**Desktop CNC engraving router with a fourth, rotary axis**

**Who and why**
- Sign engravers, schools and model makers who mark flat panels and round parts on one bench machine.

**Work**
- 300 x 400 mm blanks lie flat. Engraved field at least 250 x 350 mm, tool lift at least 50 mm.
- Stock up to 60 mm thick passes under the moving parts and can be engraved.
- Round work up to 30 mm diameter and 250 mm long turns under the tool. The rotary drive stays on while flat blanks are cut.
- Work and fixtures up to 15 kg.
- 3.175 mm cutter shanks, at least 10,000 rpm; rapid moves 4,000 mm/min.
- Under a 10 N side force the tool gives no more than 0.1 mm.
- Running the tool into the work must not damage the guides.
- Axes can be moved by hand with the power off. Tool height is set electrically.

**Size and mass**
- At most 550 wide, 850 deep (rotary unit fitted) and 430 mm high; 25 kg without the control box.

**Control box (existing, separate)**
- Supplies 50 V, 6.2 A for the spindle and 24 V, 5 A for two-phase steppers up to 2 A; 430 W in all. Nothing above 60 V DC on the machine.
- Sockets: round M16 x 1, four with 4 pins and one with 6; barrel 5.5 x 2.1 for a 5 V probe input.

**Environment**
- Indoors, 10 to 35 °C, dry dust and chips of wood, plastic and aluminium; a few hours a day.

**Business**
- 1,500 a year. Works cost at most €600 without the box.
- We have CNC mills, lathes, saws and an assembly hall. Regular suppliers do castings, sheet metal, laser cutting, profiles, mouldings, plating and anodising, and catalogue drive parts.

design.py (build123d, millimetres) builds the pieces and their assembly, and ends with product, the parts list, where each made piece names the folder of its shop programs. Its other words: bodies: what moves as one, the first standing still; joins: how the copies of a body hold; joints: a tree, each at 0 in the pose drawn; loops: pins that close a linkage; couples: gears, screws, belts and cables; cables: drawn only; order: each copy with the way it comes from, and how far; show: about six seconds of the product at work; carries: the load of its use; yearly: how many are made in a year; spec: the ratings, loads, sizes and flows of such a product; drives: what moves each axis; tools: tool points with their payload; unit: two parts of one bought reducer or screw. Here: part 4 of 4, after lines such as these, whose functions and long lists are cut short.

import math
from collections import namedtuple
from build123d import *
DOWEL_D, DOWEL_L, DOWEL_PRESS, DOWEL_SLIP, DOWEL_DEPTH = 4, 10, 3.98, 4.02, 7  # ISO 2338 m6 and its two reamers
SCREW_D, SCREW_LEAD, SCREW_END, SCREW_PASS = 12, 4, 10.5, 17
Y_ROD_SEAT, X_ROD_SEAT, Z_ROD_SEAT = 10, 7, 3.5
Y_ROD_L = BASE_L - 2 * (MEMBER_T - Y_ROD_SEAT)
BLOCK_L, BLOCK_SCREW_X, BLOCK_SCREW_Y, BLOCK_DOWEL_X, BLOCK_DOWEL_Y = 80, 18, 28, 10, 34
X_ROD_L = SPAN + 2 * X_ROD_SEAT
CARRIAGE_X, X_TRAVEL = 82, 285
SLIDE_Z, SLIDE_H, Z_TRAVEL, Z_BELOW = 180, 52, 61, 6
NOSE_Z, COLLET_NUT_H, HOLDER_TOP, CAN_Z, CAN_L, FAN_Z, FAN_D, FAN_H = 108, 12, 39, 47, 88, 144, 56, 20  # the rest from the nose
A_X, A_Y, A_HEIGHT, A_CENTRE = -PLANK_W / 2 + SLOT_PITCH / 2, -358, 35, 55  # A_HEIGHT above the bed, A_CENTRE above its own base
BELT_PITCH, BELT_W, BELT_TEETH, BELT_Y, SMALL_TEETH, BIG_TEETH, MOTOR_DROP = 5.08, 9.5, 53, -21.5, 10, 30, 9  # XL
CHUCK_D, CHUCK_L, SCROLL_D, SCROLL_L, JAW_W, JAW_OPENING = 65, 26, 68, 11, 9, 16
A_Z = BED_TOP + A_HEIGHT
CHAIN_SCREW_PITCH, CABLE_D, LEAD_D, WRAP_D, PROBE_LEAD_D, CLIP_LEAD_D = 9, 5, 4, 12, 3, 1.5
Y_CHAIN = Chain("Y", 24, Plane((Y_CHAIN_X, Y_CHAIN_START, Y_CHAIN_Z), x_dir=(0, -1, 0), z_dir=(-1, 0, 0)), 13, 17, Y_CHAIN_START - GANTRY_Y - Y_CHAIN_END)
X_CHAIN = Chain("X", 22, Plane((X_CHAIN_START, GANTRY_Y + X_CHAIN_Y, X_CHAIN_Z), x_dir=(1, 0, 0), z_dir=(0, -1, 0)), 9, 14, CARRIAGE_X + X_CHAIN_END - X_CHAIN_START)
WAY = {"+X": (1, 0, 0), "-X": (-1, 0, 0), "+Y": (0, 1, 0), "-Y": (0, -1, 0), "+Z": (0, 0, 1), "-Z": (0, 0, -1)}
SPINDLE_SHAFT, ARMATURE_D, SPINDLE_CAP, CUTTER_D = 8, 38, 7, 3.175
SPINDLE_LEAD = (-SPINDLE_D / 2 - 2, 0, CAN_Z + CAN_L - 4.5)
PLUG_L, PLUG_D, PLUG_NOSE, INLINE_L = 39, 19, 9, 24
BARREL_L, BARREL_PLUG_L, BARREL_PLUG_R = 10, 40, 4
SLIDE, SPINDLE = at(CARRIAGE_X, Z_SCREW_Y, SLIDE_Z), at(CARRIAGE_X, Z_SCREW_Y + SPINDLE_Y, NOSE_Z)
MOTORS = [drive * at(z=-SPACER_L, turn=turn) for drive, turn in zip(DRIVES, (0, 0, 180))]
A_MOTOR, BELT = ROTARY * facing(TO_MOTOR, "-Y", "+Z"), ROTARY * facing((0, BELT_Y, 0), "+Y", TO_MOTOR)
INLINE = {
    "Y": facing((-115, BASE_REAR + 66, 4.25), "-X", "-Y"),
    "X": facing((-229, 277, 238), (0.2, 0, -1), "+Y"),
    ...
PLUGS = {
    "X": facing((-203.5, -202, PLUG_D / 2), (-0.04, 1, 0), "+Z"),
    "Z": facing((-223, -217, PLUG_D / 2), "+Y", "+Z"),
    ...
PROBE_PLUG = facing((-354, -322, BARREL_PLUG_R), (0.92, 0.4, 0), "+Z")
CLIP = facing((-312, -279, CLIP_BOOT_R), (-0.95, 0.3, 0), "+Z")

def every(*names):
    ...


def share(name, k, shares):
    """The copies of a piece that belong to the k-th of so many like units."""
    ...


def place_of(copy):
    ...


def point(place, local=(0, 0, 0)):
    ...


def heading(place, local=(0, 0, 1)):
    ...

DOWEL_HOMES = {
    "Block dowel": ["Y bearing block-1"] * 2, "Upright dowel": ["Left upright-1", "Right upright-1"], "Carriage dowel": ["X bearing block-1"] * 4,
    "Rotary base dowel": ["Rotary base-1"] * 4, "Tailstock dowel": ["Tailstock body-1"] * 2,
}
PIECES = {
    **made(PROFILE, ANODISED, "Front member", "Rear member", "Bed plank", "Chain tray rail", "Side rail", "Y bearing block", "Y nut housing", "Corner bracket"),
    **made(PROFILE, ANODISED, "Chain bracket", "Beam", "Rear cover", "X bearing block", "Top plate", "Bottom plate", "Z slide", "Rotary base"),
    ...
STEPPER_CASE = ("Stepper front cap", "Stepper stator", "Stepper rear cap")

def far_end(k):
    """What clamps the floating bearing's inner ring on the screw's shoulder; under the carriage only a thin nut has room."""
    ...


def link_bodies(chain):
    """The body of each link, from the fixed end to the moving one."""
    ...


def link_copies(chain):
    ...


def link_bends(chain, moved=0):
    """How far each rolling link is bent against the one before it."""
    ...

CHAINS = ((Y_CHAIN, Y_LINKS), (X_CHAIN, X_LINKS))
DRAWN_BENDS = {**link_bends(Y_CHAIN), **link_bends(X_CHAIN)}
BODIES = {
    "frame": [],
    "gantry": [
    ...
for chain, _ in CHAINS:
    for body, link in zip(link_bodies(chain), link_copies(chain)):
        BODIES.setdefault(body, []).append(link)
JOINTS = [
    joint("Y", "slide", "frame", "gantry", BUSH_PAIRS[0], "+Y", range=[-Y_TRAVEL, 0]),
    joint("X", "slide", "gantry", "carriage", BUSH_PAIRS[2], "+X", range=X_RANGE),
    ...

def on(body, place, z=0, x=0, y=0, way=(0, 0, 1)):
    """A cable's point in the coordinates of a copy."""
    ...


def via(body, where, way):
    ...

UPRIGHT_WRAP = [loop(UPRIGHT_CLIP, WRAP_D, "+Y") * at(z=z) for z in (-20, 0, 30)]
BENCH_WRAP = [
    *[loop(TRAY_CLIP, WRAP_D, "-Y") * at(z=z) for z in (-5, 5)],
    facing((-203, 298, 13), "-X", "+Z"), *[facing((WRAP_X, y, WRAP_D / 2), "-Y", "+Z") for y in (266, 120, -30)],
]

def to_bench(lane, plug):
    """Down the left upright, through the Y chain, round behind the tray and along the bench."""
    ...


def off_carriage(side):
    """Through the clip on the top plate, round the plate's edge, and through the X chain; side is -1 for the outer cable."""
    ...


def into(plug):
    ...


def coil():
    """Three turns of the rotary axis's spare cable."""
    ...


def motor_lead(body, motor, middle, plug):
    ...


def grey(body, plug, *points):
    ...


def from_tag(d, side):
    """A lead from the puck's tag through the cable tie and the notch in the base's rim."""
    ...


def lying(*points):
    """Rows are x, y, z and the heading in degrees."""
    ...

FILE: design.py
CABLES = [
    motor_lead("frame", MOTORS[0], [], INLINE["Y"]),
    grey("frame", INLINE["Y"], *lying((-200, 326, 2.5, 200), (-247, 268, 2.5, 270), (-247, -30, 2.5, 270)), *into(PLUGS["Y"])),
    motor_lead("gantry", MOTORS[1], [via("gantry", (-256, 242, 276), (0.75, 0.65, 0)), via("gantry", (-235, 270, 265), (0.4, 0.55, -0.72))], INLINE["X"]),
    grey("gantry", INLINE["X"], *to_bench(1, PLUGS["X"])),
    motor_lead("carriage", MOTORS[2], [via("carriage", (CARRIAGE_X - 56, 184, 357), (0.05, 0.25, -1))], INLINE["Z"]),
    grey("carriage", INLINE["Z"], *off_carriage(1), *to_bench(0, PLUGS["Z"])),
    {"d": LEAD_D, "finish": "black rubber", "through": [
        ["slide", point(SPINDLE, SPINDLE_LEAD), list(WAY["-X"])], via("slide", (CARRIAGE_X - 66, 143, 223), (-0.45, 0.9, 0)),
        via("carriage", (CARRIAGE_X - 72, 172, 268), (0.05, 0.2, 1)), on("carriage", INLINE["spindle"], -INLINE_L / 2),
    ]},
    grey("carriage", INLINE["spindle"], via("carriage", (CARRIAGE_X - 58, 212, 324), (0.5, 0.8, -0.3)), *off_carriage(-1), *to_bench(-1, PLUGS["spindle"])),
    *[
        {"d": WRAP_D, "finish": "black plastic", "through": [on(body, place) for place in wrap]} for body, wrap in (("gantry", UPRIGHT_WRAP), ("frame", BENCH_WRAP))
    ],
    motor_lead("frame", A_MOTOR, [via("frame", (-183, -325, 99), "-Z"), via("frame", (-152, -336, 66), (0.75, -0.3, -0.6))], INLINE["A"]),
    grey("frame", INLINE["A"], *coil(), *into(PLUGS["A"])),
    {"d": PROBE_LEAD_D, "finish": "black rubber", "through": [
        *from_tag(PROBE_LEAD_D, 1),
        *lying((-410, -271, 1.5, 90), (-398, -257, 1.5, 5), (-352, -258, 1.5, 0), (-318, -261, 1.5, -15), (-299, -282, 1.5, -95), (-318, -296, 1.5, 165)),
        *lying((-352, -277, 1.5, 165), (-388, -274, 1.5, 180), (-399, -264, 4.5, 90), (-388, -253, 4.5, 0), (-350, -261, 4.5, -10), (-316, -266, 4.5, -20)),
        *lying((-303, -290, 4.5, -100)), on("frame", PROBE_PLUG, BARREL_PLUG_L, way=(0, 0, -1)),
    ]},
    {"d": CLIP_LEAD_D, "finish": "red plastic", "through": [
        *from_tag(CLIP_LEAD_D, -1), *lying((-407, -270, 4, 85), (-402, -250, 4, 45), (-381, -243, 0.8, 15), (-332, -233, 0.8, 0), (-309, -253, 4, -60), (-303, -274, 7, -100)),
        on("frame", CLIP),
    ]},
]


def put(parts, way, travel):
    return {"put": parts if isinstance(parts, list) else [parts], "from": list(WAY.get(way, way)), "travel": travel}


def fit(parts, travel=30):
    """Screws, washers and nuts come along their own axes; those of one direction go in one step."""
    ways = {}
    for copy in parts:
        ways.setdefault(tuple(round(v, 4) + 0.0 for v in heading(place_of(copy))), []).append(copy)
    return [put(group, way, travel) for way, group in ways.items()]


def group(name, first, *steps):
    return {"group": name, "steps": [{"put": first if isinstance(first, list) else [first]}, *steps]}


def back(way):
    return ("-" if way[0] == "+" else "+") + way[1]


def bushes(k, way):
    """The two bushes of a bore and their circlips."""
    (near, far), (near_clip, far_clip) = share("Ball bush", k, 4), share("Bush circlip", k, 4)
    return [put(near_clip, back(way), 10), put(near, way, BLOCK_L), put(far, way, BLOCK_L / 2), put(far_clip, way, 10)]


def bearing(kind, n, way, travel):
    return put([f"{kind} bearing outer ring-{n}", f"{kind} bearing inner ring-{n}"], way, travel)


def fixed_end(k, way):
    cap = [put(f"Bearing cap-{k + 1}", way, 20), *fit(share("Bearing cap screw, thread lock", k, 3), 15)]
    return [bearing("Fixed", k + 1, way, 25), *fit([f"Bearing nut, thread lock-{k + 1}"]), *cap]


def floating_end(k, way):
    return [bearing("Screw", k + 1, way, 25), *[step for part in far_end(k) for step in fit([part])]]


def y_guide(k):
    """A rod with its block, screwed to the rear member; the left block has the dowels."""
    pins = [] if k else fit(every("Block dowel"), DOWEL_L)
    guide = group(f"Y guide {k + 1}", f"Y bearing block-{k + 1}", *pins, *bushes(k, "+Y"), put(f"Y rod-{k + 1}", "-Y", Y_ROD_L))
    return [guide, put(f"@Y guide {k + 1}", "-Y", 2 * Y_ROD_SEAT), *fit([f"Y rod washer-{4 - k}"]), *fit([f"Y rod screw-{4 - k}"])]


def motor_on(k, way):
    near, far = share("Coupling set screw, thread lock", k, 3)
    return [
        put(f"Coupling-{k + 1}", way, 15), *fit([near], 10), put(f"Motor spacer-{k + 1}", way, 35),
        put([f"{name}-{k + 1}" for name in (*STEPPER_CASE, "Stepper rotor")], way, 25), *fit(share("Motor screw", k, 3), 50), *fit([far]),
        put(f"@handwheel {k + 1}", way, 15), *fit([f"Handwheel set screw, nylon patch-{k + 1}"]),
    ]


def end_link(n, way):
    """The n-th end link of the two chains, with its screws and their nuts."""
    return [put(every("Y chain end link", "X chain end link")[n], way, 20), *fit(share("Chain screw, thread lock", n, 4), 12), *fit(every("Chain nut")[2 * n:2 * n + 2], 8)]


def links_in(chain):
    # each link's cheeks are sprung over its neighbour's pins, and its bars are opened for the cables
    return [{"put": [link], "in_place": "opened"} for link in link_copies(chain)[1:-1]]


ORDER = [
    *[group(f"handwheel {n}", f"Handwheel bush-{n}", *fit([f"Handwheel-{n}"], 15)) for n in (1, 2, 3)],
    {"put": ["Rear member-1"]},
    *y_guide(0), *y_guide(1),
    group("Y screw", "Y nut housing-1", put(["Y ball screw-1", "Y ball nut-1"], "-Y", 120), *fit(share("Ball nut screw, thread lock", 0, 3))),
    put("@Y screw", "-Y", 40), *fixed_end(0, "+Y"),
    put("Front member-1", "-Y", 40), *fit(every("Y rod washer")[:2]), *fit(every("Y rod screw")[:2]), *floating_end(0, "-Y"),
    put("Cross member-1", "+Z", 30), *fit(every("Cross member screw")), put(every("Corner bracket"), "+Z", 30), *fit(every("Corner foot screw")),
    put("Bed plank-1", "+Z", 30), put("Bed plank-2", "+Z", 30), *fit(every("Bed screw, thread lock", "Rear bed screw, thread lock")), *motor_on(0, "+Y"),

    group(
        "X guide", "X bearing block-1", *fit(every("Carriage dowel"), DOWEL_L), *bushes(2, "+X"), *bushes(3, "+X"),
        put(["X ball screw-1", "X ball nut-1"], "+X", 350), *fit(share("Ball nut screw, thread lock", 1, 3)), put(every("X rod"), "-X", X_ROD_L),
    ),
    group(
        "Z slide", "Z slide-1", put(every("Long ball bush"), "+Z", 60), *fit(every("Bush set screw, thread lock")), put(["Z ball screw-1", "Z ball nut-1"], "+Z", 70),
        *fit(share("Ball nut screw, thread lock", 2, 3)),
    ),
    group("chain bracket", "Chain bracket-1", *end_link(1, "-Z")),
    group(
        "portal", "Left upright-1", put("@X guide", "+X", 30), *fit(every("X rod screw")[:2]), *fixed_end(1, "-X"), put("Beam-1", "+X", 10), *fit(every("Beam screw")[:2]),
        put("Right upright-1", "+X", 30), *fit(every("X rod screw")[2:]), *fit(every("Beam screw")[2:]), *floating_end(1, "+X"), *fit(every("Upright dowel"), DOWEL_L),
        put("Bottom plate-1", "-Z", 20), *fit(every("Bottom plate screw, thread lock")), put(every("Z rod"), "+Z", 20),
        *fit(every("Z rod screw, thread lock")[:2]), put("@Z slide", "+Z", 135), put("Top plate-1", "+Z", 30), *fit(every("Z rod screw, thread lock")[2:]),
        *fit(every("Top plate washer")), *fit(every("Top plate screw, thread lock")), *fixed_end(2, "+Z"), *floating_end(2, "-Z"), *motor_on(2, "+Z"), *motor_on(1, "-X"),
        put("@chain bracket", "+X", 30), *fit(every("Chain bracket screw, thread lock")),
    ),
    put("@portal", "+Z", 40), *fit(every("Upright screw")), *fit(every("Corner side screw, thread lock")),
    put("Chain tray rail-1", "-X", 40), put("Side rail-1", "+X", 40), *fit(every("Tray rail screw, thread lock", "Side rail screw, thread lock")),
    *[put([f"Rubber foot-{n}", f"Rubber foot washer-{n}"], "-Z", 15) for n in range(1, 5)], *fit(every("Foot screw, thread lock")),
    put(every("Spindle motor", "Spindle armature", "Spindle fan", "Collet holder", "Collet", "Collet nut"), "+Z", 135), *fit(every("Clamp washer")), *fit(every("Clamp screw")),
    put("Rear cover-1", "+Y", 60), *fit(every("Cover screw, thread lock")),
    *end_link(0, "+Z"), *links_in(Y_CHAIN), *end_link(3, "-Z"), *end_link(2, "+Z"), *links_in(X_CHAIN),
    *fit(every("Carriage cable clip", "Harness clip"), 20), *fit(every("Cable clip washer"), 15), *fit(every("Cable clip screw, thread lock"), 20), *fit(every("Cable clip nut"), 6),
    # The belt is laid round the two loose pulleys, and all three slide onto the shafts together.
    group("belt drive", every("Shaft pulley", "Motor pulley"), {"put": ["Timing belt-1"], "in_place": "wound"}),
    group("rotary base", "Rotary base-1", *fit(every("Rotary base dowel"), DOWEL_L)),
    group(
        "rotary", "Headstock-1", put("Headstock circlip-1", "-Y", 15), put("Headstock circlip-2", "+Y", 15),
        bearing("Shaft", 1, "+Y", 15), put("Rotary shaft-1", "+Y", 80), put("Bearing sleeve-1", "-Y", 70), put("Bearing shim-1", "-Y", 55), bearing("Shaft", 2, "-Y", 50),
        put("Motor plate-1", "-Y", 45), *fit(every("Motor plate washer")[1:]), *fit(every("Motor plate screw")[1:]),  # these two stay slack until the belt is on
        put(every("Rotary stepper front cap", "Rotary stepper stator", "Rotary stepper rear cap", "Rotary stepper rotor"), "+Y", 25),
        *fit(every("Rotary motor screw, thread lock"), 45), put("Pulley sleeve-1", "-Y", 45), put("@belt drive", "-Y", 35), *fit(every("Shaft nut")),
        *fit(every("Pulley set screw, thread lock"), 40),
        *fit(["Motor plate washer-1"]), *fit(["Motor plate screw-1"]),  # the plate is drawn out to tension the belt, and its three screws are tightened
        put(every("Chuck body", "Chuck scroll ring", "Chuck jaw"), "+Y", 15), put("@rotary base", "-Z", 20), *fit(every("Rotary base screw")[:2]),
    ),
    put("@rotary", "-Y", 30), *fit(every("Rotary base washer")), *fit(every("Rotary base screw")[2:]),
    put(every("Slot nut")[::2], "+Y", 330), put(every("Slot nut")[1::2], "+Y", 300),
    group(
        "tailstock", "Tailstock body-1", *fit(every("Tailstock dowel"), DOWEL_L), put("Tailstock foot-1", "-Z", 20), *fit(every("Tailstock body screw")),
        put("Tailstock centre-1", "-Y", 30), *fit(every("Feed screw, thread lock"), 40), put(every("Star knob", "Star knob bush"), "+Y", 15), *fit(every("Centre lock screw")),
    ),
    put("@tailstock", "+Z", 40), *fit(every("Tailstock bed screw")),
    put(every("In-line plug", "Spindle in-line plug"), "-X", 20),
    *[put([f"Motor plug shell-{n}", f"Motor plug insert-{n}"], "+Z", 25) for n in range(1, 5)], put(every("Spindle plug shell", "Spindle plug insert"), "+Z", 25),
    group(
        "touch plate", "Touch plate base-1", put("Touch plate puck-1", "+Z", 15), *fit(every("Puck washer")), *fit(every("Solder tag")), *fit(every("Puck screw")),
        put("Cable tie-1", "-Z", 12),
    ),
    put("@touch plate", "+Z", 20), put(every("Crocodile clip boot", "Crocodile clip jaws"), "+Z", 20), put(every("Probe plug barrel", "Probe plug grip"), "+Z", 20),
]

# The job: lift, run over the rotary axis, plunge, cut along it while the chuck turns, lift and return. Rows are Y, X, Z, A and seconds.
# Its heights are those of a cutter that stands so far out of the collet, and engraves a bar as thick as the jaws stand open.
CUTTER_OUT, CUT_DEPTH = 20, 0.5
OVER_A, Z_UP, Z_CUT = A_X - CARRIAGE_X, Z_TRAVEL - Z_BELOW, A_Z + JAW_OPENING / 2 - CUT_DEPTH + CUTTER_OUT - NOSE_Z
JOB = [
    (0, 0, Z_UP, 0, 0.9), (-240, OVER_A, Z_UP, 0, 2), (-240, OVER_A, Z_CUT, 0, 0.4), (-320, OVER_A, Z_CUT, 540, 1.6),
    (-320, OVER_A, Z_UP, 540, 0.3), (-160, 0, Z_UP, 540, 1.5),
]
CHAIN_STEP = 4
SPINDLE_SHOWN = 1500


def show():
    moves, last, clock = [], (0, 0, 0, 0), 0
    for *goal, seconds in JOB:
        steps = max(1, math.ceil(max(abs(goal[0] - last[0]), abs(goal[1] - last[1])) / CHAIN_STEP))
        for k in range(1, steps + 1):
            y, x, z, a = (p + (q - p) * k / steps for p, q in zip(last, goal))
            clock += seconds / steps
            bends = {**link_bends(Y_CHAIN, -y), **link_bends(X_CHAIN, x)}
            move = {"Y": y, "X": x, "Z": z, "A": a, "spindle": -SPINDLE_SHOWN * clock, **{name: bend - DRAWN_BENDS[name] for name, bend in bends.items()}}
            moves.append({"move": {name: round(value, 4) for name, value in move.items()}, "seconds": seconds / steps, "steady": True})
        last = goal
    return moves


STEPPER_TORQUE, RAPID = 0.4, 4000 / 60  # N m at rest with full current; mm a second
THRUST = round(0.9 * 2 * math.pi * STEPPER_TORQUE / (SCREW_LEAD / 1000), -1)
A_TORQUE = STEPPER_TORQUE * BIG_TEETH / SMALL_TEETH
SPINDLE_TORQUE, SPINDLE_RPM = 0.2, 11000
SPINDLE_EFFICIENCY, STEPPER_WATTS = 0.75, 24 * 5
SPINDLE_WATTS = SPINDLE_TORQUE * SPINDLE_RPM * math.pi / 30 / SPINDLE_EFFICIENCY
CUT_FORCE = round(SPINDLE_TORQUE / (CUTTER_D / 2000))

product = {
    "name": "Four-axis engraving router",
    "yearly": 1500,
    "pieces": PIECES,
    "bodies": BODIES,
    "joins": [
        *[[f"Handwheel-{n}", f"Handwheel bush-{n}", "overmould"] for n in (1, 2, 3)],
        # circlips are closed with pliers and spring open in their grooves
        *[[clip, block, "snap"] for clip, block in zip(every("Bush circlip"), [*["Y bearing block-1"] * 2, *["Y bearing block-2"] * 2, *["X bearing block-1"] * 4])],
        *[[clip, "Headstock-1", "snap"] for clip in every("Headstock circlip")],
        *[[pin, home, "press"] for name, homes in DOWEL_HOMES.items() for pin, home in zip(every(name), homes)],
        ["Z slide-1", "Spindle motor-1", "clamp"],
    ],
    "joints": JOINTS,
    "loops": [{"between": link_bodies(chain)[-2:], "at": point(links[-1]), "axis": heading(links[-1])} for chain, links in CHAINS],
    "couples": [
        *[{"follows": f"{axis} screw", "drive": axis, "ratio": -360 / SCREW_LEAD, "between": [f"{axis} ball screw-1", f"{axis} ball nut-1"], "unit": True} for axis in "YXZ"],
        {"follows": "A rotor", "drive": "A", "ratio": BIG_TEETH / SMALL_TEETH, "between": ["Motor pulley-1", "Shaft pulley-1"], "belt": "Timing belt-1"},
    ],
    "drives": [
        *[{"joint": axis, "by": [f"Stepper stator-{k + 1}", f"Stepper rotor-{k + 1}"], "rated": THRUST / 2, "peak": THRUST, "speed": RAPID} for k, axis in enumerate("YXZ")],
        {"joint": "A", "by": ["Rotary stepper stator-1", "Rotary stepper rotor-1"], "rated": A_TORQUE / 2, "peak": A_TORQUE, "speed": 600},
        {"joint": "spindle", "by": ["Spindle motor-1", "Spindle armature-1"], "rated": SPINDLE_TORQUE, "peak": 2 * SPINDLE_TORQUE, "speed": SPINDLE_RPM * 6},
    ],
    "tools": [{"on": "Collet nut-1", "at": point(SPINDLE), "payload_kg": 0.5}],  # a cutter, and the drag of an engraving cut
    "carries": [{"on": every("Bed plank"), "newtons": 150}],
    "cables": CABLES,
    "order": ORDER,
    "show": show(),
    "spec": {
        "grams": 23000,
        "size": [None, None, 390],
        "mates": [[spacer, "NEMA 23"] for spacer in every("Motor spacer")],
        "loads": [
            *[{"on": "Collet nut-1", "newtons": CUT_FORCE, "way": list(WAY[way]), "at": point(SPINDLE)} for way in ("+X", "+Y")],
            {"on": "Collet nut-1", "newtons": THRUST, "way": list(WAY["+Z"]), "at": point(SPINDLE)},  # Z stalls on the work at full current
        ],
        "volts": 50,
        "watts": round(SPINDLE_WATTS + STEPPER_WATTS, -1),
    },
}
